I'm back from a drone start-up that must have its first aircraft with pilot users in three months. It needs the pair of lift and tail booms for a 30 kg hybrid VTOL fixed-wing drone. Each boom carries two electric lift propellers, a fin with a rudder, and one end of the tailplane. The customer makes the rest.

**Business:** 60 pairs a year, aiming at €6,500 a pair fitted out and wired. At most €20,000 may be spent before the first pair ships.

**Lift:** 150 N a propeller at 4,300 rpm, on 44.4 V. Propellers are 762 mm across, with a 10 mm bore and four M3 screws on a 20 mm circle. Their discs may not pass over the wing, and their seats must stand at least 15 mm above the boom.

**Wing:** it comes straight down onto the boom. The flat underside fits a seat 250 mm long, its edges rounded 6 mm in front and 12 behind, and has four feet 11 mm deep. M6 bolts pass through them, 102 mm apart across and 137 mm along, the first pair 78 mm behind the seat's front edge. It has holes for two upright 6 mm dowels, 94 mm apart and 12 mm behind that edge. The centre of gravity is 75 mm behind it. Power and D-sub 9 leads hang from the wing and are plugged in by hand first.

**Tail:** the tailplane has a 12 mm spigot with an M4 cross bolt, and a 5 mm pin 74 mm behind. It must sit at least 380 mm above the boom's axis and may load each boom with 100 N, up or down. Rudders swing 25° each way, at up to 35 m/s.

**Size:** each boom at most 2.6 m long and 600 mm high overall, its body at most 140 mm wide. At most 4.5 kg without propellers.

**Use:** rain, −20 °C to strong sun with the skin at 65 °C. A motor must be replaceable with hand tools, without breaking glue. The pair must also lie safely on a bench while motors and rudders are tested, propellers off.

The designer's answer:

I measure y aft from the nose tip and z up from the boom's axis.

**Where the propellers can go**

The wing seat runs from y = 700 to 950. A 762 mm disc has a radius of 381 mm, so the front motor at 303 leaves 16 mm to the wing, and the rear one at 1,470 leaves 139 mm. The centre of gravity is at 775, so the front pair carries (1,470 − 775) / 1,167 = 60% of the weight: 294 N × 0.6 / 2 = 88 N each.

I estimate 5.9 N m for this propeller at 150 N. Torque follows thrust, so a front motor needs 3.45 N m in hover. A direct-drive outrunner of 120 rpm/V gives 3.5 N m continuously and 6.3 at peak. If my estimate holds, that is enough, though barely so in front. A reducer would add gears and a housing for torque I don't expect to need. The thrust pulls axially on two 6802 bearings with a static rating near 0.8 kN. Bearings this light take about a quarter of that axially, 200 N, against 150 N; their life under the propeller's side loads is to be tested.

**What sets the section**

The wing's plugs decide the depth. The seat is at z = 26. Plugs, hoods and bends must disappear under it, so the plug plate lies at the bottom of a well, its top at −40, and the power plug's body reaches −64. With a keel bar below, the boom becomes 152 mm high. Its width is 126 mm, which takes an 86 mm motor in an 88 mm opening.

Motors standing on the crown would add 86 × 52 mm to a section of 162 cm², or 28% more frontal area. I sink them instead. A hollow hub, 42 mm tall, brings the propeller's face 20 mm above the crown. Each motor is screwed to an aluminium cross whose four M4 bolts are reached through lobes in the opening. They go into a 3 mm aluminium plate bonded to two frames and both side bars.

**Skin and bones**

A glass and carbon shell would be lighter and much stiffer. But 60 pairs need 240 half shells a year, and hand lay-up of that many doesn't suit €6,500 a pair. I choose ABS sheet, formed over simple tools to a 1 mm wall. It takes shear and torsion; something else must take the bending.

One tube along the boom would do that, but the power plug leaves only 8 mm above the keel bar. So I use flat 6061-T6 bars against the skin: one of 8 × 1.5 on each side, one of 8 × 3 in the keel, and one of 12 × 1 in the crown of the tail.

The worst section is at the rear wing bolts, y = 915, with the rear motor at full thrust and the tail loaded upward: 150 × 0.555 + 100 × 1.206 = 204 N m. Keel and side bars lie 73 mm apart in height, and each level has 24 mm² of metal. That gives 204,000 / 73 / 24 = 116 MPa on average, and about 128 at the side bars' upper edges, against a yield of about 240.

Carbon bars would be stiffer, but they hardly shrink. Bonded at 20 °C and cooled to −20, a fully held ABS skin sees about 90 × 10⁻⁶ × 40 × 2,200 MPa = 8 MPa on carbon, and 6 on aluminium. Aluminium is also cheaper. ABS stringers, 8 × 2, back the motor bays and the tail's flanks against waving in the sun.

Frames, trays and decks are laser-cut birch plywood, tabbed together so that they locate each other without a large jig. The trays have crossed braces, because the hatches open the boom above them and it would otherwise twist easily. Nose caps, hatches, saddle, fin tips and rudders have compound shapes and at most 120 a year of any one, so I sinter them in PA12. Injection moulds for them would use up the €20,000.

**The wing seat**

The saddle is one PA12 piece with a floor, end walls, pockets for the wing's feet and the plug well. It doesn't carry the bolts alone: each aluminium nut is also keyed into a 6 mm plywood frame. With rear thrust and tail load upward, the wing presses on each rear nut with (150 × 692 + 100 × 1,343) / 137 / 2 = 870 N, and pulls on each front one with 744 N. Whether plywood and glue hold that in a hot boom has yet to be calculated. Two 16 mm ducts under the floor stiffen it and take power and signals aft separately.

**Fin, tip and rudder**

The fin rises to an elbow that turns inboard, so the tailplane's axis sits at z = 422. The elbow has a box foot 49 mm deep, bonded between spar and hinge post and screwed to the spar. An aluminium socket takes the spigot. The pin has a slot along the chord, so it sets incidence without fighting the spigot.

The rudder has 0.024 m². Full dynamic pressure at 35 m/s is 750 Pa, so 18 N at half chord, 42 mm, gives 0.76 N m. The servo gives 1 N m continuously and 2 at peak. Arm and horn are equal, and at full throw the rod still has a 21 mm lever, so 2 N m puts 95 N into it. Three hinges share one 2 mm stainless wire, which is drawn out upward once a set screw is removed.

**Wiring, assembly and service**

Power climbs from the plug to a distribution board under the front hatch and splits to two potted 80 A controllers, one under each louvred hatch. A hood keeps rain off the board. Belly vents let out the motors' air, and 5 mm holes drain the boom. Rudder and elevator leads run through a corrugated conduit of 12.7 mm bore, wide enough to draw them in with their plugs on.

The skeleton is glued and cured first. It then goes into the outer half shell, located by the saddle's rim, and the inner half closes it. Motors, boards and servo go in through the openings afterwards. To change a motor, I take off the propeller and hatch, cut the ties on the lead joints, slide their sleeves back and pull the bullets apart, unplug the Hall lead, undo four M4 bolts and lift it out. Four routed foam cradles hold the finished pair, with the skids more than 40 mm above the bench.

**Check against the brief**

- Thrust and speed: not shown, as an estimated 5.9 N m against 6.3 leaves only 7%. Continuous hover has only 1% to spare in front; motor temperature is to be tested. The propeller's torque must be measured before release; if it is higher, a stronger motor has to go in.
- Propellers: met, 16 mm clear of the wing in plan and 20 mm above the boom.
- Wing and tailplane interfaces: met in nominal size, with a seat of 250 mm, pockets 11 deep, bolts 102 × 137 and dowels 94 apart, a 12 mm socket and the pin's slot 74 behind it. The fits of dowels and spigot still need tolerances. Tailplane height: met, 422 mm.
- Tail load: missed in hot sun. Bar stress is met at 128 MPa, even with thrust. Local peaks near the wing nuts may be nearly half as high again, which still stays under 240 at 20 °C; what the skin's growth in the sun adds must be included in that sum. Skin buckling is to be tested. I estimate a margin of 1.5 with the tail pushed down, and only 1.3 at 40 N with the skin at 65 °C. That predicts buckling at 1.3 × 40 = 52 N against the 100 N asked, so the tail needs a thicker skin or more stringers; how much, and at what mass, has to be worked out.
- Rudder: met, 25° each way and 0.76 N m against 1.
- Size: met, 2,300 mm long, 518 high, body 126 wide.
- Mass: to be weighed. I budget 3.4 kg a boom, but the drawn pieces alone come to about 4, and leads, glue and paint may bring it close to 4.5. Stiffening the tail and the front comes on top, and may take it over that limit, so I must add up the stiffened boom before release and save any excess in other pieces.
- Cold, heat and rain: to be tested, by cycling a first boom from −20 to 70 °C and spraying it. The skin still grows more than its bars, by 67 × 10⁻⁶ × 45 = 0.3% at 65 °C if free, and the stiffer tail must be sized with that strain in it.
- Motor replacement: met, as no glued piece is disturbed. The bullets of the phase leads lie under silicone sleeves, tied down on the insulation at both ends. Glue-lined sleeves would have to be cut and renewed with each motor, and that breaks glue.
- Bench: met, as each boom lies in two cradles. The starboard front cradle stands 16 mm behind the front motor's belly vents. Only 47 mm further forward it would cover about two thirds of them, and test runs would have to be short.
- Cost, early spending and the three months: not costed or scheduled; I need quotes and a schedule before release. Formed sheet, laser-cut plywood and sintered pieces serve all three, as none waits for a steel mould.

One more weak spot is vibration. In hover the front propellers turn at 4,300 × √(88 / 150) = 3,290 rpm, so two blades pass at 110 Hz. I estimate the front motor's roll mode at about 107 Hz, mostly from the boom itself twisting. A tap test comes before flight, and the propellers must be balanced. Neither cures a resonance this close, so the boom ahead of the wing must be stiffened against twisting until this mode is clear of the passing blades, up to full thrust. There they pass at 4,300 × 2 / 60 = 143 Hz, which takes more than (143 / 107)² = 1.8 times the present stiffness; whether a boom with an ABS skin can reach that is still open.

The model that follows has neither the stiffer tail nor the stiffer front yet, and I can't release it until it has both.

design.py (build123d, millimetres) builds the pieces and their assembly, and ends with product, the parts list, where each made piece names the folder of its shop programs. Its other words: bodies: what moves as one, the first standing still; joins: how the copies of a body hold; joints: a tree, each at 0 in the pose drawn; flexible: thin and springy; loops: pins that close a linkage; cables: drawn only; order: each copy with the way it comes from, and how far; show: about six seconds of the product at work; part_of: the larger machine; yearly: how many are made in a year; spec: the ratings, loads, sizes and flows of such a product; drives: what moves each axis. Part 1 of 3:

FILE: design.py
import math
from functools import cache

from build123d import *


# The twin lift and tail booms of a 30 kg hybrid VTOL aircraft, off the wing and with the propellers off, in their bench cradles.
# Boom coordinates: origin at the tip of the nose, y aft, z up, +x inboard on the starboard boom; the port boom is its mirror image.
# The longerons are slim and of aluminium, so that they follow the skin part of the way in sun and frost

# ---- Boom
LENGTH = 2300
HALF_WIDTH, HALF_HEIGHT, FULLNESS = 63, 76, 2.5  # the section is a full oval
NOSE_LENGTH, NOSE_PLAN, NOSE_SIDE = 300, 2.75, 3.4  # powers of the nose's outline in plan and from the side
TAPER_START, TAPER_END, TAPER_EASE = 1540, 2172, 150
TAIL_HALF_WIDTH, TAIL_KEEL = 12, 26
SKIN, GLUE, PRINT_WALL = 1.0, 0.1, 1.2
LINING = SKIN + GLUE  # from the outside to an open lining, which gives to the skin
BOND = 0.2  # the glue line round a rigid piece, which takes up the scatter of forming and sintering
FRAMING = SKIN + BOND
SEAM_LAP, THIN_WALL = 15, 0.8  # the width of what backs the seam, and the wall of a fairing
SEAM_GAP = 0.5
PARTING = 0.08  # half the glue line between two half shells
BED = 0.15  # a side: the glue line in a printed or laser-cut hole
CAP_SEAM, CAP_LAP, RING_BOND = 186, 18, 12
ROUTER_R = 5.5
DRAINS, DRAIN_X, DRAIN_D, SKID_DRAIN = (330, 620, 740, 1150, 1500), 14, 5, 3

# ---- Motor openings, hatches and louvres
FRONT_MOTOR, REAR_MOTOR = 303, 1470
OPENING_D, LOBE_D, LOBE_R = 88, 18, 50
VENT_X, VENT_WIDTH, VENT_FLANK = 26, 15, 75  # two under each motor let the cooling air out; long ovals, which the pull of the cold skin passes easily
FRONT_HATCH, REAR_HATCH = (380, 618), (1130, 1393)
HATCH_SILL, HATCH_CORNER, HATCH_SCREW_END, HATCH_SCREW_Z = 46, 22, 23, 56
HATCH_BOND, HATCH_LIP, HATCH_WINDOW_Z, HATCH_FLANGE = 8, 8, 63, 5
FRONT_LOUVRES, REAR_LOUVRES = 8, 9
LOUVRE_PITCH, LOUVRE_WIDTH, LOUVRE_SPAN, LOUVRE_DEPTH, LOUVRE_WALL, LOUVRE_ROUND = 25, 10, 66, 6, 0.9, 1.5
HOOD_Y, HOOD_HALF, HOOD_HEM, HOOD_EAVES, HOOD_RIDGE = (474, 607), 38, 22, 48, 54  # a roof under the front louvres sheds the rain beside the board

# ---- Wing saddle
SADDLE, SADDLE_FLOOR, SADDLE_BLEND = (700, 950), 26, 12
POCKETS, POCKET_LENGTH, POCKET_FLOOR, POCKET_X = (778, 915), 26, 15, 43
SADDLE_WALL, SADDLE_BOND, SADDLE_SKIRT = 1.6, 12, 7
WING_BOLT_X, WING_BOSS_D = 51, 15  # four M6 wing bolts
WING_NUT_D, WING_NUT_LENGTH, WING_FLANGE_D, WING_FLANGE, WING_THREAD, WING_KNURL = 10, 32, 14, 3, 12, 14
DOWEL_D, DOWEL_LENGTH, DOWEL_X, DOWEL_Y, DOWEL_HOLE = 6, 20, 47, 712, 6.1  # upright like the bolts, so the wing comes straight down
DUCT_D, DUCT_X, DUCT_Z = 16, 33, 16  # two under the floor: they stiffen it, and lead power and signals apart to the rear bay
# The wing's flying leads are plugged into this well by hand before it is seated. Their plugs, hoods and bends stay under the seat, and their slack goes forward into the boom
PLUG_WELL_Y, PLUG_WELL_WIDTH, PLUG_WELL_CORNERS, PLUG_WELL_DEPTH = (707, 763), 49, (2, 24), 66
PLUG_FLOOR = SADDLE_FLOOR - PLUG_WELL_DEPTH
PLUG_PLATE, PLUG_PLATE_SCREWS, PLUG_LEDGE, PLUG_GAP = 3, ((20, 719), (-20, 719), (0, 755)), 2, 2  # the ledge stands so far off the power plug's body
POWER_PLUG = dict(y=736, body=(26, 13, 24), flange=(46, 16, 2), nose=(26, 13, 8), screws=37)  # wide, thick, deep
SIGNAL_PLUG = dict(y=717, body=(19.3, 10.7, 12), flange=(30.8, 12.5, 1), nose=(16.9, 8.4, 6), screws=25)  # D-sub 9 to IEC 60807
PLUG_HOLE, JACK_FLATS, JACK_STUD, JACK_THREAD = 3.1, 5, 5, (2.845, 0.635, 4.5)  # 4-40 UNC for the lock screws of a D-sub hood: diameter, pitch, depth

# ---- Fin: sections are (leading edge, trailing edge, thickness), NACA four-digit with a blunt edge
FIN_KNEE, FIN_TOP, SKID_DEPTH, FIN_BLEND = 10, 377, 85, 8
FIN_ROOT, FIN_HEAD, TIP_TRAIL = (1992, LENGTH, 37), (2065, 2252, 24), 2236
SKID_RAKE, SKID_HEEL, TRAILING_EDGE = 190, 30, 2.4
TIP_BEND, TIP_REACH = 45, 72
TIP_Z = FIN_TOP + TIP_BEND
SHELL_END = 2176  # the tail skid behind it and the fin tip are pieces of their own
POST_Y, POST_WEB, TIP_SCREWS = 2168, 2, (338, 362)
LINER_DEPTH, TOE_DEPTH, TOE_TOP = 10, 8, -40  # what backs the seam of the fin's nose and of the skid
SOCKET_Y, SOCKET_D, SOCKET_SEAT, SOCKET_BORE, SOCKET_LENGTH = 2121, 19.9, 20, 12, 26  # for the tailplane's 12 mm spigot
SOCKET_KNURL, SPOT_D, SPOT_R = (6, 24), 8, 9  # an M4 bolt goes through socket and spigot, from a spot face underneath
INCIDENCE_Y, INCIDENCE_D, INCIDENCE_DEPTH, INCIDENCE_SLOT = 2195, 5.1, 8, 1  # for its 5 mm pin, and slotted along the chord
LEAD_Y, LEAD_D, GROMMET_D, LEAD_PLUG = 2146, 2.5, 12, (8, 6, 12)  # the grommet's hole passes the plug

# ---- Rudder and its drive
HINGE_Y, RUDDER_Z, RUDDER_GAP, RUDDER_THROW = 2186, (91, 376), 1, 25
HINGES, LUG_WIDTH, LUG_HEIGHT = (101, 230, 359), 7, 6
HINGE_PLAY = ((0.3, 0.3), (2, 2), (6.5, 2))  # under and over each lug: the lowest alone locates the rudder; under the highest pliers reach the wire
WIRE_D, WIRE_Z, WIRE_FIT, WIRE_FREE, WIRE_LOOSE = 2, (80, 392), 2.1, 2.5, 3.5  # only the end hinges fit the wire; skid and fin tip are well clear of it
WIRE_SCREW, WIRE_LEAD_IN = 4, 0.6  # a set screw is run down onto the wire's end; when the fin shrinks in the cold, the skid's thin deck gives
WIRE_SCREW_Z = WIRE_Z[1] + WIRE_SCREW
COVER_Y, COVER_Z, COVER_CORNER, COVER_SCREW_IN = (2092, 2162), (82, 180), 6, 7
ARM_SLOT_Y, ARM_SLOT_Z = 2122, (106, 121)  # open aft, so the cover lifts off over the linkage
WELL_Y, WELL_Z, WELL_BOND, WELL_FLOOR, WELL_WALL = (2101, 2155), (97, 162), 5, 2.5, 1.6
SERVO, SERVO_Y, SERVO_Z, SERVO_SHAFT_IN = (15, 36, 30), 2134, 118, 8  # thick, long, high
SERVO_LUGS, SERVO_LUG = ((-10, 34.5), (-22, -4.5), (12, 8)), 2  # y and z from the shaft
SERVO_SOCKET, SERVO_SOCKET_AT = (8, 6, 5), -11  # under the case
LEVER_Z, LEVER, LEVER_EYE, EYE_R = 108, 3, (26, 6), 4.5  # servo arm and horn are alike: a parallelogram
HORN_FOOT = (10, 3.4, 10)  # beyond the hinge, ahead of it and behind it
LINK_LENGTH = HINGE_Y - SERVO_Y
BUSH_D, BUSH_LENGTH, BUSH_FLANGE_D, BUSH_FLANGE, LINK_BORE = 4.96, 3.4, 7.5, 1.6, 5

# ---- Frames and decks
THIN_PLY, SPAR, SADDLE_PLY = 3, 4, 6
MOTOR_BAY, TRAY_LENGTH = 104, 294
DECK_Z, DECK = -2, 3  # top face and thickness of motor plates, trays and decks
DECK_RAIL, DECK_END = 8, 6
TRAY_RIM, TRAY_CELLS, TRAY_BRACE, TRAY_BEARER = 5, 3, 8, 12
PLATE_TAB, TRAY_TAB, TAB_PLAY = (33, 12), (14, 14), 0.4  # x and width
PLATE_RIM, PLATE_WINDOW, PLATE_CORNER, CLINCH_HOLE = 4, 56, 7, 5.4
FRAME_RIM, FRAME_BAR, HARNESS_Z, HARNESS_D = 10, 13, 32, 62
FORMERS, SPAR_Y, SPAR_FOOT, RIBS, RIB_HOLES = (1850, 1964), 2078, -58, (240, 325), (2100, 2122)
TRAY_OFFSET = MOTOR_BAY / 2 + THIN_PLY + TRAY_LENGTH / 2  # from a motor to the middle of its tray
NOSE_FRAME = FRONT_MOTOR - MOTOR_BAY / 2 - THIN_PLY
FRAME_FRONTS = [FRONT_MOTOR + MOTOR_BAY / 2, FRONT_MOTOR + TRAY_OFFSET + TRAY_LENGTH / 2,
                REAR_MOTOR - TRAY_OFFSET - TRAY_LENGTH / 2 - THIN_PLY, REAR_MOTOR - MOTOR_BAY / 2 - THIN_PLY, REAR_MOTOR + MOTOR_BAY / 2]
DECKS = {"Front deck": (FRAME_FRONTS[1] + THIN_PLY, POCKETS[0] - SADDLE_PLY / 2), "Middle deck": (POCKETS[0] + SADDLE_PLY / 2, POCKETS[1] - SADDLE_PLY / 2),
         "Rear deck": (POCKETS[1] + SADDLE_PLY / 2, FRAME_FRONTS[2])}

# ---- Longerons and conduits
# Flat bars, notched into the frames and bedded on the skin: width, thickness, where each starts and ends, and its turns about the boom's axis from the crown
BAYS_END = FRAME_FRONTS[-1] + THIN_PLY  # behind the last opening the tail is a closed tube, and needs no side longerons
LONGERONS = {"Side": (8, 1.5, NOSE_FRAME, BAYS_END, (90, -90)), "Keel": (8, 3, NOSE_FRAME, SPAR_Y + SPAR, (180,)), "Spine": (12, 1, BAYS_END + SEAM_GAP, SPAR_Y + SPAR, (0,))}
# Stringers keep the warm skin from waving: four in each motor bay back the rims of opening and vents, and two behind each former the tail's flat flanks
STRINGER, RIM_LEVELS, FLANK_LEVELS = (8, MOTOR_BAY + 2 * THIN_PLY, 2), (-53, 53), (15,)
CROWN_STRIP = (SADDLE[1] + SADDLE_BOND + SEAM_GAP, FRAME_FRONTS[2] - SEAM_GAP)
CONDUIT_D, CONDUIT_BORE, CONDUIT_RIM, CONDUIT_PROUD, COLLAR = 15.8, 12.7, 4, 3, 7  # corrugated NW 13: it passes a servo plug beside a lead
CONDUIT_Z, CONDUIT_BEND, CONDUIT_Y = -23, 102, 2128  # it runs from the rear bay and turns up into the servo well

# ---- Lift unit
MOTOR_D, MOTOR_HEIGHT, MOTOR_BASE, MOTOR_PCD, MOTOR_PILOT = 86, 52, 8, 40, 16
STATOR_D, STATOR_Z, BELL_TOP, BELL_PCD, BELL_PILOT = 79, (15, 40), 5, 36, (25, 2)
BEARING, BEARINGS_Z = (15, 24, 5), (1, 39)  # 6802
CROSS, CROSS_REACH, CROSS_ARM, CROSS_FILLET, CROSS_TIP = 4, 55, (16, 8), 6, 3  # the arms taper from the middle to their tips
CROSS_BELLY, CROSS_BELLY_D, CROSS_STEP = 4, 80, 1  # between its feet the cross is twice as deep, and hangs into the plate's window
MOTOR_Z = DECK_Z + CROSS
PROP_CLEAR, PROP_PCD, PROP_PILOT = 20, 20, (10, 3)  # propeller face, so far over the crown: four M3 on 20 mm round a 10 mm spigot
HUB_FLANGE_D, HUB_FLANGE, HUB_D, HUB_HOLLOW, HUB_TOP, HUB_BORE = 44, 3, 28, 24, 8, 6
HUB_HEIGHT = HALF_HEIGHT + PROP_CLEAR - MOTOR_Z - MOTOR_HEIGHT

# ---- Electrics
CONTROLLER, CONTROLLER_Y, CONTROLLER_HOLES, CONTROLLER_LUG = (40, 80, 22), -65, (30, 92), 2  # y from the middle of the tray
BOARD, BOARD_R, BOARD_Y, BOARD_HOLES = (70, 100, 1.6), 3, 47, (60, 90)
TERMINALS = {"inlet": ((-28, 6), (-1, 6)), "front": ((-28, -21), (-1, -21)), "rear": ((-18, 24), (-8, 40))}  # plus and minus, on the board
SOCKETS = {"wing": (21, 33), "servo rail": (29.5, 10), "front signal": (19, -20), "rear signal": (19, -8), "rudder": (19, 4), "elevator": (19, 18)}
TERMINAL, SIGNAL_SOCKET, SIGNAL_MATE = 10, 14, 10  # heights: of a terminal and of a socket over the board, and of a plug over its socket
LUG_PITCH, LUG_REACH = 13.5, 20  # of the two terminals under a two-hole lug, and from a lug's hole to the end of its barrel
POST_D, POST_HEIGHT, POST_SPIGOT = 9, 6, 6
SHELF_Z = DECK_Z + POST_HEIGHT
INSERT_D, INSERT_LENGTH, INSERT_SUNK, BOSS_D, BOSS_DEPTH = 4, 4, 0.1, 8, 6
M3_CLEAR, M3_LOOSE, M4_CLEAR = 3.4, 3.6, 4.5

# ---- On the bench: where each nose lies, (yaw, pitch, roll) in the cradles, and how far the rudder stands inboard
STARBOARD, PORT = 1, -1
NOSE_AT = {STARBOARD: (11, -2, 112), PORT: (314, -103, 214)}
ATTITUDE = {STARBOARD: (1.3, 0.5, 9.5), PORT: (1.4, -1.6, 11)}
RUDDER_SET = {STARBOARD: 5, PORT: 25}
LOOSE_LEAD = {STARBOARD: ((18, -4, -10), (38, -10, -45), (58, -12, -85), (73, -12, -135)), PORT: ((14, -2, -10), (14, -6, -40), (8, -8, -95), (0, -8, -150))}  # hangs from the fin tip
CRADLE_THICK, CRADLE_CORNER, CRADLE_BED = 60, 40, 16
# boom, front face, left and right side, height, width of the posts
CRADLES = {"starboard front": (STARBOARD, 340, -142, 154, 256, 58), "port front": (PORT, 287, 160, 446, 305, 58),
           "starboard rear": (STARBOARD, 1900, -180, 84, 282, 67), "port rear": (PORT, 1860, 122, 427, 299, 67)}


# ======== The outer shape

def boom_size(y):
    """Half width, crown and keel of the boom's outside at station y."""
    if y < NOSE_LENGTH:
        rest = 1 - y / NOSE_LENGTH
        height = HALF_HEIGHT * math.sqrt(1 - rest ** NOSE_SIDE)
        return HALF_WIDTH * math.sqrt(1 - rest ** NOSE_PLAN), height, height
    run = lambda at: math.hypot(max(at - TAPER_START, 0), TAPER_EASE) - TAPER_EASE
    share = run(y) / run(TAPER_END)
    return HALF_WIDTH - (HALF_WIDTH - TAIL_HALF_WIDTH) * share, HALF_HEIGHT, HALF_HEIGHT - (HALF_HEIGHT - TAIL_KEEL) * share


def skin_x(z, inset=0.0):
    """Half width of the boom's parallel part at height z."""
    return (HALF_WIDTH - inset) * max(1 - abs(z / (HALF_HEIGHT - inset)) ** FULLNESS, 0) ** (1 / FULLNESS)


def station(y):
    """The plane across the boom at y; its normal points forward."""
    return Plane((0, y, 0), x_dir=(1, 0, 0), z_dir=(0, -1, 0))


def oval(half, crown, keel, count=32):
    points = []
    for k in range(count):
        turn = math.radians(225 + 360 * k / count)
        c, s = math.cos(turn), math.sin(turn)
        reach = (abs(c) ** FULLNESS + abs(s) ** FULLNESS) ** (-1 / FULLNESS)
        points.append((half * c * reach, (crown if s > 0 else keel) * s * reach))
    return Face(Wire([Edge.make_spline(points, periodic=True, parameters=list(range(count + 1)))]))


def boom_section(y, inset=0.0):
    return oval(*(size - inset for size in boom_size(y)))


def boom_body(start, end, inset=0.0, step=45):
    count = max(round((end - start) / step), 2)
    stations = [start + (end - start) * k / count for k in range(count + 1)]
    with BuildPart() as part:
        loft([station(y) * boom_section(y, inset) for y in stations])
    return part.part


def barrel(start, end, inset=0.0):
    """A length of the boom's parallel part."""
    with BuildPart() as part:
        extrude(station(start) * boom_section(NOSE_LENGTH, inset), end - start, dir=(0, 1, 0))
    return part.part


def nose_body(end, inset=0.0, count=16):
    sections = []
    for k in range(count + 1):
        y = end * (0.04 + 0.96 * k / count) ** 2
        (half, high, _), (half_on, high_on, _) = boom_size(y), boom_size(y + 0.01)
        wide, tall = math.atan2(half_on - half, 0.01), math.atan2(high_on - high, 0.01)
        back = inset * math.sin(tall)
        half -= inset / math.cos(wide) - back * math.tan(wide)
        high -= inset * math.cos(tall)
        sections.append(station(y + back) * oval(half, high, high))
    with BuildPart() as part:
        loft(sections)
    return part.part


def fin_size(z):
    """Leading edge, trailing edge and thickness of the fin at height z; below the knee it closes into the skid."""
    if z >= FIN_KNEE:
        share = (z - FIN_KNEE) / (FIN_TOP - FIN_KNEE)
        return tuple(a + (b - a) * share for a, b in zip(FIN_ROOT, FIN_HEAD))
    full = math.sqrt(1 - ((FIN_KNEE - z) / (FIN_KNEE + SKID_DEPTH)) ** 2)
    return FIN_ROOT[0] + SKID_RAKE * (1 - full), FIN_ROOT[1] - SKID_HEEL * (1 - full), FIN_ROOT[2] * full


def foil_x(y, lead, trail, thick, inset=0.0):
    def half(at):
        u = (at - lead) / (trail - lead)
        return 5 * thick * (0.2969 * math.sqrt(u) - 0.126 * u - 0.3516 * u ** 2 + 0.2843 * u ** 3 - 0.1036 * u ** 4) + u * TRAILING_EDGE / 2
    return half(y) - inset * math.hypot(1, (half(y + 0.01) - half(y - 0.01)) / 0.02)


def fin_x(y, z, inset=0.0):
    return foil_x(y, *fin_size(z), inset)


def foil(lead, trail, thick, inset=0.0, count=12):
    radius = 1.1 * thick ** 2 / (trail - lead)
    nose, tail = lead + inset * max(1, inset / radius), trail - 12 * inset
    ys = [nose + (tail - nose) * (1 - math.cos(math.pi / 2 * k / count)) for k in range(1, count + 1)]
    side = [(foil_x(y, lead, trail, thick, inset), y) for y in ys]
    points = [*side[::-1], (0, nose), *((-x, y) for x, y in side)]
    return Face(Wire([Edge.make_spline(points, parameters=list(range(len(points)))), Edge.make_line(points[-1], points[0])]))


def fin_body(low, high, inset=0.0):
    with BuildPart() as part:
        loft([Plane.XY.offset(z) * foil(*fin_size(z), inset) for z in (low, high)], ruled=True)
    return part.part


def skid_body(inset=0.0, count=12):
    sections = []
    for k in range(count + 1):
        turn = math.radians(80) * k / count
        size = fin_size(FIN_KNEE - (FIN_KNEE + SKID_DEPTH) * math.sin(turn))
        z = FIN_KNEE - (FIN_KNEE + SKID_DEPTH - inset) * math.sin(turn)
        sections.append(Plane.XY.offset(z) * foil(*size, inset))
    with BuildPart() as part:
        loft(sections)
    return part.part


def tip_section(run, inset=0.0):
    """The section of the fin tip so far along its bend and the straight stub after it."""
    turn = min(run / TIP_BEND, math.pi / 2)
    stub, whole = run - turn * TIP_BEND, TIP_BEND * math.pi / 2 + TIP_REACH - THIN_PLY - TIP_BEND
    plane = Plane((TIP_BEND * (1 - math.cos(turn)) + stub, 0, FIN_TOP + TIP_BEND * math.sin(turn)), x_dir=(math.cos(turn), 0, -math.sin(turn)), z_dir=(math.sin(turn), 0, math.cos(turn)))
    return plane * foil(FIN_HEAD[0], FIN_HEAD[1] + (TIP_TRAIL - FIN_HEAD[1]) * run / whole, FIN_HEAD[2], inset)


def tip_body(inset=0.0, count=12):
    whole = TIP_BEND * math.pi / 2 + TIP_REACH - THIN_PLY - TIP_BEND
    with BuildPart() as part:
        loft([tip_section(inset + (whole - 2 * inset) * k / count, inset) for k in range(count + 1)])
    return part.part


@cache
def hull(inset=0.0, past=0):
    """Boom, fin and skid as one body."""
    with BuildPart() as part:
        add(fin_body(FIN_KNEE, FIN_TOP + past, inset))
        add(skid_body(inset))
        add(boom_body(TAPER_START, TAPER_END - inset, inset))
        fillet(part.edges().sort_by_distance((0, fin_size(HALF_HEIGHT)[0], HALF_HEIGHT))[0], FIN_BLEND + inset)
        add(barrel(NOSE_LENGTH, TAPER_START, inset))
        add(boom_body(CAP_SEAM - past, NOSE_LENGTH, inset, 30))
    return part.part


def block(x=(-200, 200), y=(-100, 2400), z=(-200, 600)):
    """A box between limits, to trim with."""
    return Solid.make_box(x[1] - x[0], y[1] - y[0], z[1] - z[0], Plane((x[0], y[0], z[0])))


def side_window(y, z, corner, grow=0.0):
    with BuildSketch(Plane.YZ) as sketch:
        with Locations((sum(y) / 2, sum(z) / 2)):
            RectangleRounded(y[1] - y[0] + 2 * grow, z[1] - z[0] + 2 * grow, corner + grow)
    return sketch.sketch


def hatch_outline(hatch, grow=0.0):
    return side_window(hatch, (HATCH_SILL, 2 * HALF_HEIGHT), HATCH_CORNER, grow)


def cover_outline(grow=0.0):
    return side_window(COVER_Y, COVER_Z, COVER_CORNER, grow)


def saddle_outline(grow=0.0):
    with BuildSketch(Plane.YZ) as sketch:
        with Locations((sum(SADDLE) / 2, SADDLE_FLOOR - grow)):
            Rectangle(SADDLE[1] - SADDLE[0] + 2 * grow, 2 * HALF_HEIGHT, align=(Align.CENTER, Align.MIN))
        for end, radius in ((0, ROUTER_R), (-1, SADDLE_BLEND)):
            fillet(sketch.vertices().group_by(Axis.Y)[0].sort_by(Axis.X)[end], radius + grow)
    return sketch.sketch


def pocket_outline(y, grow=0.0):
    return side_window((y - POCKET_LENGTH / 2, y + POCKET_LENGTH / 2), (POCKET_FLOOR, POCKET_FLOOR + POCKET_LENGTH), ROUTER_R, grow)


def saddle_notch():
    """The walls of the saddle stand through the skin here, and so locate the skeleton in both shells."""
    return [saddle_outline(SADDLE_WALL + BOND), *(pocket_outline(y, SADDLE_WALL + BOND) for y in POCKETS)]


def motor_opening():
    """Round for the motor, with a lobe over each bolt of its cross."""
    with BuildSketch() as sketch:
        Circle(OPENING_D / 2)
        with PolarLocations(LOBE_R / 2, 4, 45):
            SlotCenterToCenter(LOBE_R, LOBE_D)
        fillet([v for v in sketch.vertices() if abs(math.hypot(v.X, v.Y) - OPENING_D / 2) < 0.01 and abs(v.Y) > 1], 3)
    return sketch.sketch


def belly_vent(grow=0.0):
    with BuildSketch() as sketch:
        for s, mode in ((1, Mode.ADD), (-1, Mode.INTERSECT)):
            with Locations((s * (VENT_FLANK - VENT_WIDTH / 2), 0)):
                Circle(VENT_FLANK + grow, mode=mode)
        fillet([v for v in sketch.vertices() if abs(v.Y) > 1], ROUTER_R + grow)
    return sketch.sketch


def mirrored(piece):
    with BuildPart() as part:
        mirror(piece, Plane.YZ)
    return part.part


# ======== Where the screws sit: planes on the outside of a cover, with z pointing out

def seat(point, normal):
    return Plane(point, x_dir=Vector(0, 1, 0).cross(Vector(normal)) if abs(normal[1]) < 0.9 else (1, 0, 0), z_dir=normal).location


def nose_seats():
    y = CAP_SEAM - CAP_LAP / 2
    (half, high, _), (half_on, high_on, _) = boom_size(y), boom_size(y + 1)
    return [*(seat((s * half, y, 0), (s, half - half_on, 0)) for s in (1, -1)), *(seat((0, y, s * high), (0, high - high_on, s)) for s in (1, -1))]


def hatch_seats(hatch):
    lean = skin_x(HATCH_SCREW_Z - 0.5) - skin_x(HATCH_SCREW_Z + 0.5)
    return [seat((s * skin_x(HATCH_SCREW_Z), y, HATCH_SCREW_Z), (s, 0, lean)) for s in (1, -1) for y in (hatch[0] + HATCH_SCREW_END, sum(hatch) / 2, hatch[1] - HATCH_SCREW_END)]


def cover_seats():
    corners = [(y, z) for y in (COVER_Y[0] + COVER_SCREW_IN, COVER_Y[1] - COVER_SCREW_IN) for z in (COVER_Z[0] + COVER_SCREW_IN, COVER_Z[1] - COVER_SCREW_IN)]
    return [seat((fin_x(y, z), y, z), (1, fin_x(y - 0.5, z) - fin_x(y + 0.5, z), fin_x(y, z - 0.5) - fin_x(y, z + 0.5))) for y, z in corners]


def servo_seats():
    return [seat((SERVO_LUG / 2, SERVO_Y + y, SERVO_Z + z), (1, 0, 0)) for y, z in SERVO_LUGS]


def plug_holes(plug):
    return [(s * plug["screws"] / 2, plug["y"]) for s in (1, -1)]


def plug_seats(plug):
    return [Pos(x, y, PLUG_FLOOR + plug["flange"][2]) for x, y in plug_holes(plug)]


def plug_plate_seats():
    return [Pos(x, y, PLUG_FLOOR) for x, y in PLUG_PLATE_SCREWS]


def stringer_seats(y, levels, depth):
    """On the stringers' outer faces, so deep under the outside; outboard first."""
    def flank(at, z):
        half, crown, keel = boom_size(at)
        return half * (1 - (z / (crown if z > 0 else -keel)) ** FULLNESS) ** (1 / FULLNESS)

    return under([seat((s * flank(y, z), y, z), (s, flank(y - 0.5, z) - flank(y + 0.5, z), flank(y, z - 0.5) - flank(y, z + 0.5))) for z in levels for s in (-1, 1)], depth)


def rim_seats(y):
    return stringer_seats(y, RIM_LEVELS, FRAMING + BOND)


def flank_seats():
    return [place for start, end in zip(FORMERS, (*FORMERS[1:], SPAR_Y)) for place in stringer_seats((start + THIN_PLY + end) / 2, FLANK_LEVELS, FRAMING)]


def spar_seats(y):
    return [seat((0, y, z), (0, -1, 0)) for z in TIP_SCREWS]


def under(seats, depth):
    return [place * Pos(0, 0, -depth) for place in seats]


def grid(size, y=0):
    return [(sx * size[0] / 2, y + sy * size[1] / 2) for sy in (-1, 1) for sx in (-1, 1)]


def square(diameter):
    return grid((diameter / math.sqrt(2),) * 2)


DOWN = (Align.CENTER, Align.CENTER, Align.MAX)
UP = (Align.CENTER, Align.CENTER, Align.MIN)
DOWELS = [(s * DOWEL_X, DOWEL_Y, SADDLE_FLOOR) for s in (1, -1)]
WING_BOLTS = [(s * WING_BOLT_X, y, 0) for y in POCKETS for s in (1, -1)]
TIP_BOLT_X = TIP_REACH - SOCKET_LENGTH / 2


# ======== Skins

@cache
def make_port_outer_shell():
    """The half on the +x side, with the fin; all four halves start from it."""
    with BuildPart() as part:
        add(hull())
        add(hull(SKIN, 8), mode=Mode.SUBTRACT)
        add(block(x=(PARTING, 100), y=(0, SHELL_END - GLUE), z=(-100, FIN_TOP - GLUE)), mode=Mode.INTERSECT)
        for outline in (hatch_outline(FRONT_HATCH), hatch_outline(REAR_HATCH), *saddle_notch()):
            extrude(outline, 2 * HALF_WIDTH, both=True, mode=Mode.SUBTRACT)
        for y in (FRONT_MOTOR, REAR_MOTOR):
            extrude(Pos(0, y, 0) * motor_opening(), 2 * HALF_HEIGHT, mode=Mode.SUBTRACT)
            extrude(Pos(VENT_X, y, 0) * belly_vent(), -2 * HALF_HEIGHT, mode=Mode.SUBTRACT)
        with Locations([(DRAIN_X, y, 0) for y in DRAINS]):
            Cylinder(DRAIN_D / 2, 2 * HALF_HEIGHT, align=DOWN, mode=Mode.SUBTRACT)
    return part.part


@cache
def make_starboard_inner_shell():
    with BuildPart() as part:
        add(make_port_outer_shell())
        extrude(cover_outline(), HALF_WIDTH, mode=Mode.SUBTRACT)
    return part.part


def make_starboard_outer_shell():
    return mirrored(make_port_outer_shell())


def make_port_inner_shell():
    return mirrored(make_starboard_inner_shell())


def make_nose_cap():
    with BuildPart() as part:
        add(nose_body(CAP_SEAM + 2))
        add(nose_body(CAP_SEAM + 4, SKIN), mode=Mode.SUBTRACT)
        add(block(y=(CAP_SEAM - SEAM_GAP, NOSE_LENGTH)), mode=Mode.SUBTRACT)
        with Locations(nose_seats()):
            Cylinder(M3_LOOSE / 2, 2 * BOSS_DEPTH, mode=Mode.SUBTRACT)
    return part.part


def make_nose_ring():
    """Bonded into the mouth of the shell; the cap slides over its front half and bears on the four bosses."""
    start, end = CAP_SEAM - CAP_LAP, NOSE_FRAME - GLUE
    with BuildPart() as part:
        add(boom_body(start, end, FRAMING, 20))
        add(boom_body(start - 1, end + 1, FRAMING + SKIN, 20), mode=Mode.SUBTRACT)
        for x in ((-200, -SEAM_LAP / 2), (SEAM_LAP / 2, 200)):
            add(block(x=x, y=(CAP_SEAM + RING_BOND, NOSE_LENGTH)), mode=Mode.SUBTRACT)
        with Locations(under(nose_seats(), LINING)):
            Cylinder(BOSS_D / 2, BOSS_DEPTH, align=DOWN)
            Cylinder(INSERT_D / 2, 3 * BOSS_DEPTH, mode=Mode.SUBTRACT)
    return part.part


def rain_hood():
    """A pitched roof with a hem down each side, open at the ends for the leads; it hangs from the hatch by two gables."""
    def gable(inset):
        return [(HOOD_HALF - inset, HOOD_HEM), (HOOD_HALF - inset, HOOD_EAVES - inset), (0, HOOD_RIDGE - inset), (inset - HOOD_HALF, HOOD_EAVES - inset), (inset - HOOD_HALF, HOOD_HEM)]

    with BuildPart() as part:
        with BuildSketch(station(HOOD_Y[1])):
            Polygon(*gable(0), align=None)
        extrude(amount=HOOD_Y[1] - HOOD_Y[0])
        for y in (HOOD_Y[0], HOOD_Y[1] - THIN_WALL):
            add(block(x=(-HOOD_HALF, HOOD_HALF), y=(y, y + THIN_WALL), z=(HOOD_HEM, HALF_HEIGHT)))
        with BuildSketch(station(HOOD_Y[1])):
            Polygon(*gable(THIN_WALL), align=None)
        extrude(amount=HOOD_Y[1] - HOOD_Y[0], mode=Mode.SUBTRACT)
        add(barrel(*FRONT_HATCH, SKIN / 2), mode=Mode.INTERSECT)
    return part.part


def hatch(span, louvres):
    slots = [(0, sum(span) / 2 + LOUVRE_PITCH * (k - (louvres - 1) / 2), 0) for k in range(louvres)]
    with BuildPart() as ducts:
        with BuildSketch():
            with Locations(slots):
                RectangleRounded(LOUVRE_SPAN + 2 * LOUVRE_WALL, LOUVRE_WIDTH + 2 * LOUVRE_WALL, 2 + LOUVRE_WALL)
        extrude(amount=2 * HALF_HEIGHT)
        add(barrel(*span, LOUVRE_DEPTH), mode=Mode.SUBTRACT)
    with BuildPart() as room:
        add(barrel(span[0] - 2, span[1] + 2, LINING))
        add(ducts.part, mode=Mode.SUBTRACT)
    with BuildPart() as part:
        add(barrel(*span))
        extrude(hatch_outline(span, -SEAM_GAP), 2 * HALF_WIDTH, both=True, mode=Mode.INTERSECT)
        with BuildSketch():
            with Locations(slots):
                RectangleRounded(LOUVRE_SPAN, LOUVRE_WIDTH, 2)
        extrude(amount=2 * HALF_HEIGHT, mode=Mode.SUBTRACT)
        crown = max(part.faces(), key=lambda face: face.area)
        fillet([edge for mouth in crown.inner_wires() for edge in mouth.edges()], LOUVRE_ROUND)
        add(room.part, mode=Mode.SUBTRACT)
        with Locations(hatch_seats(span)):
            Cylinder(M3_LOOSE / 2, BOSS_DEPTH, mode=Mode.SUBTRACT)
    return part.part


def make_front_hatch():
    with BuildPart() as part:
        add(hatch(FRONT_HATCH, FRONT_LOUVRES))
        add(rain_hood())
    return part.part


def make_rear_hatch():
    return hatch(REAR_HATCH, REAR_LOUVRES)


def hatch_lip(span, frames):
    """Bonded under the rim of the opening, with a flange round its window and a boss for each screw."""
    start, end = frames[0] + THIN_PLY + GLUE, frames[1] - GLUE

    def window(grow=0.0):
        return Pos(0, sum(span) / 2) * RectangleRounded(2 * (skin_x(HATCH_WINDOW_Z, LINING) + grow), span[1] - span[0] - 2 * (HATCH_LIP - grow), 5 + grow, mode=Mode.PRIVATE)

    inside, outside = window(), window(SKIN)
    with BuildPart() as flange:
        extrude(outside, 2 * HALF_HEIGHT)
        add(barrel(*span, HATCH_FLANGE), mode=Mode.SUBTRACT)
    with BuildPart() as room:
        add(barrel(start - 1, end + 1, LINING + SKIN))
        add(flange.part, mode=Mode.SUBTRACT)
    with BuildPart() as part:
        extrude(hatch_outline(span, HATCH_BOND), 2 * HALF_WIDTH, both=True)
        add(block(x=(-SEAM_LAP / 2, SEAM_LAP / 2), y=(start, end), z=(HATCH_SILL, 2 * HALF_HEIGHT)))
        add(barrel(start, end, LINING), mode=Mode.INTERSECT)
        add(room.part, mode=Mode.SUBTRACT)
        extrude(inside, 2 * HALF_HEIGHT, mode=Mode.SUBTRACT)
        with Locations(under(hatch_seats(span), LINING + SKIN / 2)):
            Cylinder(BOSS_D / 2, BOSS_DEPTH - SKIN / 2, align=DOWN)
            Cylinder(INSERT_D / 2, 3 * BOSS_DEPTH, mode=Mode.SUBTRACT)
    return part.part


def make_front_hatch_lip():
    return hatch_lip(FRONT_HATCH, FRAME_FRONTS[0:2])


def make_rear_hatch_lip():
    return hatch_lip(REAR_HATCH, FRAME_FRONTS[2:4])


def ducts_outline(grow=0.0):
    """Two Us that hang from the saddle's floor."""
    with BuildSketch() as sketch:
        with Locations([(s * DUCT_X, DUCT_Z) for s in (1, -1)]):
            Circle(DUCT_D / 2 + grow)
            Rectangle(DUCT_D + 2 * grow, SADDLE_FLOOR - SADDLE_WALL - DUCT_Z, align=(Align.CENTER, Align.MIN))
    return sketch.sketch


def plug_well_outline(grow=0.0):
    """A D, round aft."""
    with BuildSketch() as sketch:
        with Locations((0, sum(PLUG_WELL_Y) / 2)):
            Rectangle(PLUG_WELL_WIDTH + 2 * grow, PLUG_WELL_Y[1] - PLUG_WELL_Y[0] + 2 * grow)
        for end, radius in zip((0, -1), PLUG_WELL_CORNERS):
            fillet(sketch.vertices().group_by(Axis.Y)[end], radius + grow)
    return sketch.sketch


def plug_well_body():
    """The well before it is hollowed. Wall and ledge are open forward: water runs out, and the plug plate lifts out with its leads on."""
    ledge, (width, thick, _) = PLUG_FLOOR - PLUG_PLATE, POWER_PLUG["body"]
    with BuildPart() as part:
        extrude(Pos(0, 0, ledge - PLUG_LEDGE) * plug_well_outline(PRINT_WALL), PLUG_WELL_DEPTH + PLUG_PLATE + PLUG_LEDGE)
        add(block(y=(0, PLUG_WELL_Y[0] + PLUG_WELL_CORNERS[0] + PRINT_WALL)), mode=Mode.SUBTRACT)
        with BuildSketch(Plane.XY.offset(PLUG_FLOOR)):
            with Locations((0, POWER_PLUG["y"] + thick / 2 + PLUG_GAP)):
                RectangleRounded(width + 2 * PLUG_GAP, PLUG_WELL_WIDTH, 2 * PLUG_GAP, align=(Align.CENTER, Align.MAX))
            with Locations((0, POWER_PLUG["y"])):
                SlotCenterToCenter(POWER_PLUG["screws"], M3_LOOSE + PLUG_GAP)
        extrude(amount=-PLUG_PLATE - PLUG_LEDGE, mode=Mode.SUBTRACT)
        with Locations(under(plug_plate_seats(), PLUG_PLATE)):
            Cylinder(BOSS_D / 2, BOSS_DEPTH, align=DOWN)
            Cylinder(INSERT_D / 2, BOSS_DEPTH, align=DOWN, mode=Mode.SUBTRACT)
    return part.part


def make_saddle():
    """Floor and end walls of the wing seat, with a skirt that is bonded inside the skin, two ducts under the floor and a deep well for the plugs."""
    start, end = FRAME_FRONTS[1] + THIN_PLY + GLUE, SADDLE[1] + SADDLE_BOND
    ducts = station(SADDLE[0] + ROUTER_R), SADDLE[1] - SADDLE[0] - ROUTER_R - SADDLE_BLEND
    with BuildPart() as walls:
        extrude(saddle_outline(SADDLE_WALL), 2 * HALF_WIDTH, both=True)
        for x, y, _ in WING_BOLTS:
            extrude(Pos(math.copysign(POCKET_X - SADDLE_WALL, x), 0, 0) * pocket_outline(y, SADDLE_WALL), HALF_WIDTH, dir=(x, 0, 0))
        add(barrel(start, end), mode=Mode.INTERSECT)
    with BuildPart() as part:
        add(barrel(start, end, FRAMING))
        add(barrel(start - 1, end + 1, FRAMING + PRINT_WALL), mode=Mode.SUBTRACT)
        add(block(z=(-100, SADDLE_SKIRT)), mode=Mode.SUBTRACT)
        for x in ((-200, -SEAM_LAP / 2), (SEAM_LAP / 2, 200)):  # leaves a tongue behind the seam
            add(block(x=x, y=(0, SADDLE[0] - SADDLE_BOND)), mode=Mode.SUBTRACT)
        add(walls.part)
        extrude(ducts[0] * (ducts_outline() - ducts_outline(-THIN_WALL)), ducts[1], dir=(0, 1, 0))
        add(plug_well_body())
        with Locations(WING_BOLTS):
            Cylinder(WING_BOSS_D / 2, POCKET_FLOOR, align=UP)
        with Locations(DOWELS):
            Cylinder(DOWEL_D - 0.5, DOWEL_LENGTH / 2 + 3.5, align=DOWN)
            Cylinder(DOWEL_HOLE / 2, DOWEL_LENGTH / 2, align=DOWN, mode=Mode.SUBTRACT)
        extrude(saddle_outline(), 2 * HALF_WIDTH, both=True, mode=Mode.SUBTRACT)
        extrude(Pos(0, 0, PLUG_FLOOR - PLUG_PLATE) * plug_well_outline(), 2 * PLUG_WELL_DEPTH, mode=Mode.SUBTRACT)
        for x, y, _ in WING_BOLTS:
            extrude(Pos(math.copysign(POCKET_X, x), 0, 0) * pocket_outline(y), HALF_WIDTH, dir=(x, 0, 0), mode=Mode.SUBTRACT)
        with Locations(WING_BOLTS):
            Cylinder(WING_NUT_D / 2 + BED, POCKET_FLOOR, align=UP, mode=Mode.SUBTRACT)
    return part.part


# ======== Fin

def fin_and_skid(top, inset=0.0):
    with BuildPart() as part:
        add(fin_body(FIN_KNEE, top, inset))
        add(skid_body(inset))
    return part.part


def lead_in():
    """The cone that guides the hinge wire down into a bore."""
    return Solid.make_cone(WIRE_FIT / 2, WIRE_FIT / 2 + WIRE_LEAD_IN, WIRE_LEAD_IN, Plane.XY.offset(-WIRE_LEAD_IN))


def make_tail_skid():
    """Closes the fin behind the shells, below the rudder; its solid toe backs their seam where it meets the ground. The hinge wire stands in it, and the fin drains through it."""
    top = RUDDER_Z[0] - RUDDER_GAP
    with BuildPart() as room:
        add(fin_and_skid(top - PRINT_WALL, THIN_WALL))
        add(block(y=(SHELL_END + 2, LENGTH)), mode=Mode.INTERSECT)
        with Locations((0, HINGE_Y, WIRE_Z[0] - 2)):
            Cylinder(LUG_WIDTH / 2, top, align=UP, mode=Mode.SUBTRACT)
    sole = [(fin_size(z - TOE_DEPTH)[0], z) for z in (TOE_TOP, -48, -56, -64, -70, -74, -76)]
    with BuildPart() as spigot:
        with BuildSketch(Plane.YZ):
            Polygon((FIN_ROOT[0], TOE_TOP), (FIN_ROOT[0], -SKID_DEPTH), (SHELL_END, -SKID_DEPTH), (SHELL_END, top), (POST_Y, top), (POST_Y, sole[-1][1]), *sole[::-1], align=None)
        extrude(amount=HALF_WIDTH, both=True)
        add(fin_and_skid(top, FRAMING), mode=Mode.INTERSECT)
    edge = [(fin_x(SHELL_END + 2, z, FRAMING + PRINT_WALL), z) for z in (-70, -60, -45, -25, FIN_KNEE, top - 2 * PRINT_WALL)]
    with BuildPart() as part:
        add(fin_and_skid(top))
        add(block(y=(SHELL_END, LENGTH + 1)), mode=Mode.INTERSECT)
        add(spigot.part)
        add(room.part, mode=Mode.SUBTRACT)
        with BuildSketch(station(SHELL_END + 2)):
            Polygon(*edge, *((-x, z) for x, z in edge[::-1]), align=None)
        extrude(amount=SHELL_END + 2 - POST_Y, mode=Mode.SUBTRACT)
        add(block(x=(-SKID_DRAIN / 2, SKID_DRAIN / 2), y=(POST_Y, SHELL_END + 2), z=(sole[-1][1], edge[1][1])), mode=Mode.SUBTRACT)
        with Locations((0, HINGE_Y, -SKID_DEPTH)):
            Cylinder(SKID_DRAIN / 2, 4, align=UP, mode=Mode.SUBTRACT)
        with Locations((0, HINGE_Y, WIRE_Z[0])):
            Cylinder(WIRE_LOOSE / 2, top, align=UP, mode=Mode.SUBTRACT)
    return part.part


def make_fin_liner():
    """Backs the seam along the fin's leading edge."""
    low, high = HALF_HEIGHT, FIN_TOP - GLUE
    with BuildPart() as part:
        with BuildSketch(Plane.YZ):
            Polygon((FIN_ROOT[0], low), *((fin_size(z)[0] + LINER_DEPTH, z) for z in (low, high)), (FIN_ROOT[0], high), align=None)
        extrude(amount=HALF_WIDTH, both=True)
        add(fin_body(low, high, FRAMING), mode=Mode.INTERSECT)
        add(fin_body(low - 1, high + 1, FRAMING + THIN_WALL), mode=Mode.SUBTRACT)
    return part.part


def make_hinge_post():
    """A channel that closes the fin ahead of the rudder, with three hinge lugs."""
    low, high = RUDDER_Z[0] - RUDDER_GAP + GLUE, FIN_TOP - GLUE
    with BuildPart() as cove:
        add(fin_body(low - 1, high + 1, FRAMING + SKIN))
        add(block(y=(POST_Y + POST_WEB, LENGTH)), mode=Mode.INTERSECT)
    with BuildPart() as part:
        add(fin_body(low, high, FRAMING))
        add(block(y=(POST_Y, SHELL_END)), mode=Mode.INTERSECT)
        add(cove.part, mode=Mode.SUBTRACT)
        with BuildSketch(*(Plane.XY.offset(z) for z in HINGES)):
            with Locations((0, POST_Y)):
                Rectangle(LUG_WIDTH, HINGE_Y - POST_Y, align=(Align.CENTER, Align.MIN))
            with Locations((0, HINGE_Y)):
                Circle(LUG_WIDTH / 2)
                Circle(WIRE_FIT / 2, mode=Mode.SUBTRACT)
        extrude(amount=LUG_HEIGHT / 2, both=True)
        with Locations([(0, HINGE_Y, z + LUG_HEIGHT / 2) for z in HINGES]):
            add(lead_in(), mode=Mode.SUBTRACT)
        with Locations((0, HINGE_Y, HINGES[1])):
            Cylinder(WIRE_FREE / 2, LUG_HEIGHT, mode=Mode.SUBTRACT)
    return part.part


def rudder_section(z, inset=0.0):
    tail = fin_size(z)[1] - 12 * inset
    side = [(fin_x(y, z, inset), y - HINGE_Y) for y in (HINGE_Y + (tail - HINGE_Y) * k / 4 for k in range(5))]
    other = [(-x, y) for x, y in side]
    with BuildSketch(Plane.XY.offset(z)) as sketch:
        with BuildLine():
            Spline(side)
            Line(side[-1], other[-1])
            Spline(other[::-1])
            ThreePointArc(other[0], (0, -side[0][0]), side[0])
        make_face()
    return sketch.sketch


def make_rudder():
    """Hollow, with a block at each hinge and at the horn; the origin lies on the hinge line."""
    notches = [(z - LUG_HEIGHT / 2 - below, z + LUG_HEIGHT / 2 + above) for z, (below, above) in zip(HINGES, HINGE_PLAY)]
    _, ahead, behind = HORN_FOOT
    with BuildPart() as room:
        loft([rudder_section(RUDDER_Z[0] + PRINT_WALL, THIN_WALL), rudder_section(RUDDER_Z[1] - PRINT_WALL, THIN_WALL)], ruled=True)
        for z, (low, high) in zip(HINGES, notches):
            add(block(y=(-20, LUG_WIDTH), z=(low - 2, high + 2)), mode=Mode.SUBTRACT)
            add(block(y=(0, 200), z=(z - THIN_WALL / 2, z + THIN_WALL / 2)), mode=Mode.SUBTRACT)
        add(block(y=(-20, behind + 3), z=(LEVER_Z - 2, LEVER_Z + LEVER + 2)), mode=Mode.SUBTRACT)
    with BuildPart() as part:
        loft([rudder_section(z) for z in RUDDER_Z], ruled=True)
        add(room.part, mode=Mode.SUBTRACT)
        for notch in notches:
            add(block(y=(-20, LUG_WIDTH - 2), z=notch), mode=Mode.SUBTRACT)
        add(block(y=(-ahead - BED, behind + BED), z=(LEVER_Z - BED, LEVER_Z + LEVER + BED)), mode=Mode.SUBTRACT)
        Cylinder(WIRE_FIT / 2, FIN_TOP, align=UP, mode=Mode.SUBTRACT)
        with Locations([(0, 0, z) for z in (RUDDER_Z[1], notches[1][1] + 2, LEVER_Z + LEVER + 2)]):
            add(lead_in(), mode=Mode.SUBTRACT)
        with Locations((0, 0, HINGES[1])):
            Cylinder(WIRE_FREE / 2, 4 * LUG_HEIGHT, mode=Mode.SUBTRACT)
        with Locations((0, 2 * behind + 2, 0)):  # lets powder and water out through ribs and foot
            Cylinder(4, notches[-1][1], align=UP, mode=Mode.SUBTRACT)
    return part.part

@cache
def make_starboard_fin_tip():
    """The elbow that turns the fin inboard. Its box foot stands on the upper rib between spar and hinge post; it is screwed to the spar and bonded all round."""
    face, foot, back = TIP_REACH - THIN_PLY, RIBS[1] + THIN_PLY + GLUE, SPAR_Y + SPAR
    on_face = lambda y: seat((face, y, TIP_Z), (1, 0, 0))
    with BuildPart() as room:
        add(tip_body(PRINT_WALL))
        add(block(x=(TIP_REACH - SOCKET_LENGTH - 2, TIP_REACH), y=(SOCKET_Y - SOCKET_SEAT / 2 - 2, SOCKET_Y + SOCKET_SEAT / 2 + 2)), mode=Mode.SUBTRACT)
        add(block(x=(face - INCIDENCE_DEPTH - 2, TIP_REACH), y=(INCIDENCE_Y - INCIDENCE_D, INCIDENCE_Y + INCIDENCE_D)), mode=Mode.SUBTRACT)
        with Locations((0, HINGE_Y, FIN_TOP)):
            Cylinder(BOSS_D / 2 + 1, TIP_BEND, align=UP, mode=Mode.SUBTRACT)
        with Locations(on_face(LEAD_Y)):
            Cylinder(CONDUIT_D / 2 + BED + SKIN, CONDUIT_PROUD + COLLAR, align=DOWN, mode=Mode.SUBTRACT)
    with BuildPart() as box:
        add(fin_body(foot, FIN_TOP, FRAMING))
        add(block(y=(back, POST_Y - GLUE)), mode=Mode.INTERSECT)
    with BuildPart() as mouth:
        add(fin_body(foot - 1, FIN_TOP + 2, FRAMING + PRINT_WALL))
        add(block(y=(back + 2, POST_Y - 2)), mode=Mode.INTERSECT)
        with Locations(spar_seats(back)):
            Cylinder(BOSS_D / 2, BOSS_DEPTH, align=DOWN, mode=Mode.SUBTRACT)
    with BuildPart() as part:
        add(tip_body())
        add(box.part)
        add(room.part, mode=Mode.SUBTRACT)
        add(mouth.part, mode=Mode.SUBTRACT)
        with Locations(spar_seats(back)):
            Cylinder(INSERT_D / 2, BOSS_DEPTH, align=DOWN, mode=Mode.SUBTRACT)
        with Locations((0, HINGE_Y, WIRE_SCREW_Z)):
            Cylinder(WIRE_LOOSE / 2, WIRE_SCREW_Z - FIN_TOP, align=DOWN, mode=Mode.SUBTRACT)
            Cylinder(INSERT_D / 2, INSERT_LENGTH + 1, align=DOWN, mode=Mode.SUBTRACT)
            Cylinder(INSERT_D / 2 + 0.5, TIP_BEND, align=UP, mode=Mode.SUBTRACT)
        with Locations(on_face(SOCKET_Y)):
            Cylinder(SOCKET_SEAT / 2, SOCKET_LENGTH - THIN_PLY, align=DOWN, mode=Mode.SUBTRACT)
        with Locations(on_face(LEAD_Y)):
            Cylinder(GROMMET_D / 2, CONDUIT_PROUD, align=DOWN, mode=Mode.SUBTRACT)
        with Locations(under([on_face(LEAD_Y)], PRINT_WALL)):
            Cylinder(CONDUIT_D / 2 + BED, CONDUIT_PROUD + COLLAR, align=DOWN, mode=Mode.SUBTRACT)
        with BuildSketch(Plane.YZ.offset(face)):
            with Locations((INCIDENCE_Y, TIP_Z)):
                SlotCenterToCenter(INCIDENCE_SLOT, INCIDENCE_D)
        extrude(amount=-INCIDENCE_DEPTH - 2, mode=Mode.SUBTRACT)
        with Locations((TIP_BOLT_X, SOCKET_Y, TIP_Z)):
            Cylinder(SPOT_D / 2 + 0.5, FIN_HEAD[2], align=DOWN, mode=Mode.SUBTRACT)
            Cylinder(M4_CLEAR / 2 + 0.5, FIN_HEAD[2], align=UP, mode=Mode.SUBTRACT)
    return part.part


def make_port_fin_tip():
    return mirrored(make_starboard_fin_tip())


@cache
def make_starboard_servo_well():
    """Lip for the cover and bed for the servo. Its top and bottom are ribs from spar to hinge post and from skin to skin, each with a collar for a conduit."""
    floor = -SERVO[0] / 2 - 2 * GLUE
    low, high = COVER_Z[0] - 2 * WELL_BOND, COVER_Z[1] + 2 * WELL_BOND
    with BuildPart() as room:
        add(fin_body(low - 1, high + 1, LINING + PRINT_WALL))
        extrude(Pos(floor - WELL_FLOOR, 0, 0) * side_window(WELL_Y, WELL_Z, 1, WELL_WALL), HALF_WIDTH, mode=Mode.SUBTRACT)
    with BuildPart() as ribs:
        for z in (WELL_Z[0] - WELL_WALL, WELL_Z[1]):
            add(fin_body(z, z + WELL_WALL, FRAMING))
        add(block(y=(SPAR_Y + SPAR, POST_Y)), mode=Mode.INTERSECT)
    with BuildPart() as part:
        add(fin_body(low, high, LINING))
        add(room.part, mode=Mode.SUBTRACT)
        extrude(Pos(floor - WELL_FLOOR, 0, 0) * cover_outline(WELL_BOND), HALF_WIDTH, mode=Mode.INTERSECT)
        add(ribs.part)
        extrude(Pos(floor, 0, 0) * side_window(WELL_Y, WELL_Z, 1), HALF_WIDTH, mode=Mode.SUBTRACT)
        with Locations(under(cover_seats(), LINING + PRINT_WALL / 2)):
            Cylinder(BOSS_D / 2, BOSS_DEPTH - PRINT_WALL / 2, align=DOWN)
            Cylinder(INSERT_D / 2, 2 * BOSS_DEPTH, mode=Mode.SUBTRACT)
        with Locations(under(servo_seats(), SERVO_LUG)):
            Cylinder(BOSS_D / 2, SERVO[0] / 2, align=DOWN)
            Cylinder(INSERT_D / 2, SERVO[0], align=DOWN, mode=Mode.SUBTRACT)
        with Locations(seat((0, CONDUIT_Y, WELL_Z[0]), (0, 0, -1)), seat((0, LEAD_Y, WELL_Z[1]), (0, 0, 1))):
            Cylinder(CONDUIT_D / 2 + BED + SKIN, COLLAR, align=UP)
            Cylinder(CONDUIT_D / 2 + BED, COLLAR, align=UP, mode=Mode.SUBTRACT)
    return part.part


def make_port_servo_well():
    return mirrored(make_starboard_servo_well())


@cache
def make_starboard_servo_cover():
    with BuildPart() as part:
        add(fin_body(*COVER_Z))
        add(fin_body(COVER_Z[0] - 1, COVER_Z[1] + 1, LINING), mode=Mode.SUBTRACT)
        extrude(cover_outline(-SEAM_GAP), HALF_WIDTH, mode=Mode.INTERSECT)
        extrude(side_window((ARM_SLOT_Y, POST_Y), ARM_SLOT_Z, 2.5), HALF_WIDTH, mode=Mode.SUBTRACT)
        with Locations(cover_seats()):
            Cylinder(M3_LOOSE / 2, BOSS_DEPTH, mode=Mode.SUBTRACT)
    return part.part


def make_port_servo_cover():
    return mirrored(make_starboard_servo_cover())



def belly_window(y, top):
    """The lightening hole of a frame: its own outline less the rim, up to a level."""
    with BuildSketch() as sketch:
        add(boom_section(y, FRAME_RIM))
        with Locations((0, top)):
            Rectangle(2 * HALF_WIDTH, 2 * HALF_HEIGHT, align=(Align.CENTER, Align.MIN), mode=Mode.SUBTRACT)
        fillet([v for v in sketch.vertices() if abs(v.Y - top) < 0.01], 8)
    return sketch.sketch


def longeron_face(name, y):
    """How far from the boom's axis a longeron's outer face lies at station y. Those on the sides are bedded deeper, so that they run straight into the nose's taper."""
    half, crown, keel = (size - LINING for size in boom_size(max(y, NOSE_LENGTH)))
    reach, across = {"Side": (half - BED, keel), "Keel": (keel, half), "Spine": (crown, half)}[name]
    return reach * (1 - (LONGERONS[name][0] / 2 / across) ** FULLNESS) ** (1 / FULLNESS)


def longeron_notches(y, thick, mortises=()):
    """The notches of a frame whose front is at y; a mortise is closed on the outside."""
    with BuildSketch() as sketch:
        for name, (width, depth, start, end, turns) in LONGERONS.items():
            outer = longeron_face(name, y) + (BOND if name in mortises else 5)
            inner = min(longeron_face(name, y + thick) - depth - GLUE, outer - THIN_PLY)
            if start <= y < end:
                with Locations([Rot(0, 0, turn) * Pos(0, inner) for turn in turns]):
                    Rectangle(width + TAB_PLAY, outer - inner, align=(Align.CENTER, Align.MIN))
    return sketch.sketch


def stringer_notches():
    with BuildSketch() as sketch:
        for plane in map(Plane, rim_seats(REAR_MOTOR)):
            with Locations((plane.origin.X, plane.origin.Z)):
                Rectangle(2 * (STRINGER[2] + GLUE), STRINGER[0] + TAB_PLAY, rotation=math.degrees(math.atan2(plane.z_dir.Z, plane.z_dir.X)))
    return sketch.sketch


def tab_slots(*tabs):
    with BuildSketch() as sketch:
        for x, width in tabs:
            with Locations([(s * x, DECK_Z - DECK / 2) for s in (1, -1)]):
                Rectangle(width + TAB_PLAY, DECK + TAB_PLAY)
    return sketch.sketch


def conduit_eye(root):
    """A tongue that reaches from the level of its root into a frame's window, and holds the conduit."""
    with BuildSketch() as sketch:
        with Locations((0, (root + CONDUIT_Z) / 2)):
            Rectangle(CONDUIT_D + 2 * CONDUIT_RIM, abs(root - CONDUIT_Z))
        with Locations((0, CONDUIT_Z)):
            Circle(CONDUIT_D / 2 + CONDUIT_RIM)
            Circle(CONDUIT_D / 2 + BED, mode=Mode.SUBTRACT)
    return sketch.sketch


def bay_frame(y, with_eye):
    with BuildPart() as part:
        with BuildSketch():
            add(boom_section(y, FRAMING))
            add(belly_window(y, DECK_Z - DECK - 8), mode=Mode.SUBTRACT)
            with Locations((0, HARNESS_Z)):
                Circle(HARNESS_D / 2, mode=Mode.SUBTRACT)
            with Locations([(s * 43, 14) for s in (1, -1)]):
                Circle(9, mode=Mode.SUBTRACT)
            if with_eye:
                add(conduit_eye(DECK_Z - DECK - 4))
            add(tab_slots(PLATE_TAB, TRAY_TAB), mode=Mode.SUBTRACT)
            add(stringer_notches(), mode=Mode.SUBTRACT)
            add(longeron_notches(y, THIN_PLY), mode=Mode.SUBTRACT)
        extrude(amount=THIN_PLY)
    return part.part


def make_bay_frame():
    return bay_frame(FRAME_FRONTS[0], True)


def make_nose_frame():
    return bay_frame(NOSE_FRAME, False)


def make_ring_frame():
    """At the wing's end of each tray: a rim and one bar, so that the harness passes above and below it."""
    y = FRAME_FRONTS[1]
    with BuildPart() as part:
        with BuildSketch():
            add(boom_section(y, FRAMING))
            add(belly_window(y, DECK_Z - (DECK + FRAME_BAR) / 2), mode=Mode.SUBTRACT)
            add(belly_window(y, (DECK - FRAME_BAR) / 2 - DECK_Z), rotation=180, mode=Mode.SUBTRACT)
            add(tab_slots(PLATE_TAB, TRAY_TAB), mode=Mode.SUBTRACT)
            add(longeron_notches(y, THIN_PLY), mode=Mode.SUBTRACT)
        extrude(amount=THIN_PLY)
    return part.part


def make_saddle_frame():
    """Stands under a pair of wing bolts; their nuts are keyed into its T-slots, and a deck is tabbed into each face."""
    foot, ear = POCKET_FLOOR - WING_NUT_LENGTH, POCKET_X - SADDLE_WALL - GLUE
    with BuildPart() as part:
        with BuildSketch():
            add(boom_section(POCKETS[0], FRAMING))
            with Locations((0, SADDLE_FLOOR - SADDLE_WALL - GLUE)):
                Rectangle(2 * HALF_WIDTH, HALF_HEIGHT, align=(Align.CENTER, Align.MIN), mode=Mode.SUBTRACT)
            for s in (1, -1):
                with Locations((s * HALF_WIDTH, -GLUE)):
                    Rectangle(2 * (HALF_WIDTH - ear), HALF_HEIGHT, align=(Align.CENTER, Align.MIN), mode=Mode.SUBTRACT)
                with Locations((s * HALF_WIDTH, DUCT_Z - DUCT_D / 2 - BED)):
                    Rectangle(2 * (HALF_WIDTH - DUCT_X), HALF_HEIGHT, align=(Align.CENTER, Align.MIN), mode=Mode.SUBTRACT)
                with Locations((s * (ear + WING_NUT_D / 2), DECK_Z - DECK - TAB_PLAY / 2)):
                    Rectangle(WING_NUT_D, DECK + SADDLE_PLY, align=(Align.CENTER, Align.MIN), mode=Mode.SUBTRACT)
                with Locations((s * WING_BOLT_X, foot - TAB_PLAY / 2)):
                    Rectangle(WING_NUT_D + TAB_PLAY, WING_NUT_LENGTH, align=(Align.CENTER, Align.MIN), mode=Mode.SUBTRACT)
                    Rectangle(WING_FLANGE_D + TAB_PLAY, WING_FLANGE + TAB_PLAY, align=(Align.CENTER, Align.MIN), mode=Mode.SUBTRACT)
            with Locations((0, -37)):
                RectangleRounded(70, 48, 18, mode=Mode.SUBTRACT)
            with Locations((0, 7)):
                SlotOverall(36, 20, mode=Mode.SUBTRACT)
            add(ducts_outline(BED), mode=Mode.SUBTRACT)
            add(tab_slots((PLATE_TAB[0] + WING_NUT_D / 2, PLATE_TAB[1] + WING_NUT_D)), mode=Mode.SUBTRACT)  # open into the T-slots, since they are too narrow to cut shut in this ply
            add(longeron_notches(POCKETS[0], SADDLE_PLY), mode=Mode.SUBTRACT)
        extrude(amount=SADDLE_PLY)
    return part.part


def former(y):
    middle = y + THIN_PLY / 2
    with BuildPart() as part:
        with BuildSketch():
            add(boom_section(middle, FRAMING))
            add(boom_section(middle, FRAME_RIM), mode=Mode.SUBTRACT)
            add(conduit_eye(FRAME_RIM - 3 - boom_size(middle)[2]))
            add(longeron_notches(y, THIN_PLY), mode=Mode.SUBTRACT)
        extrude(amount=THIN_PLY)
    return part.part


def make_front_tail_former():
    return former(FORMERS[0])


def make_rear_tail_former():
    return former(FORMERS[1])
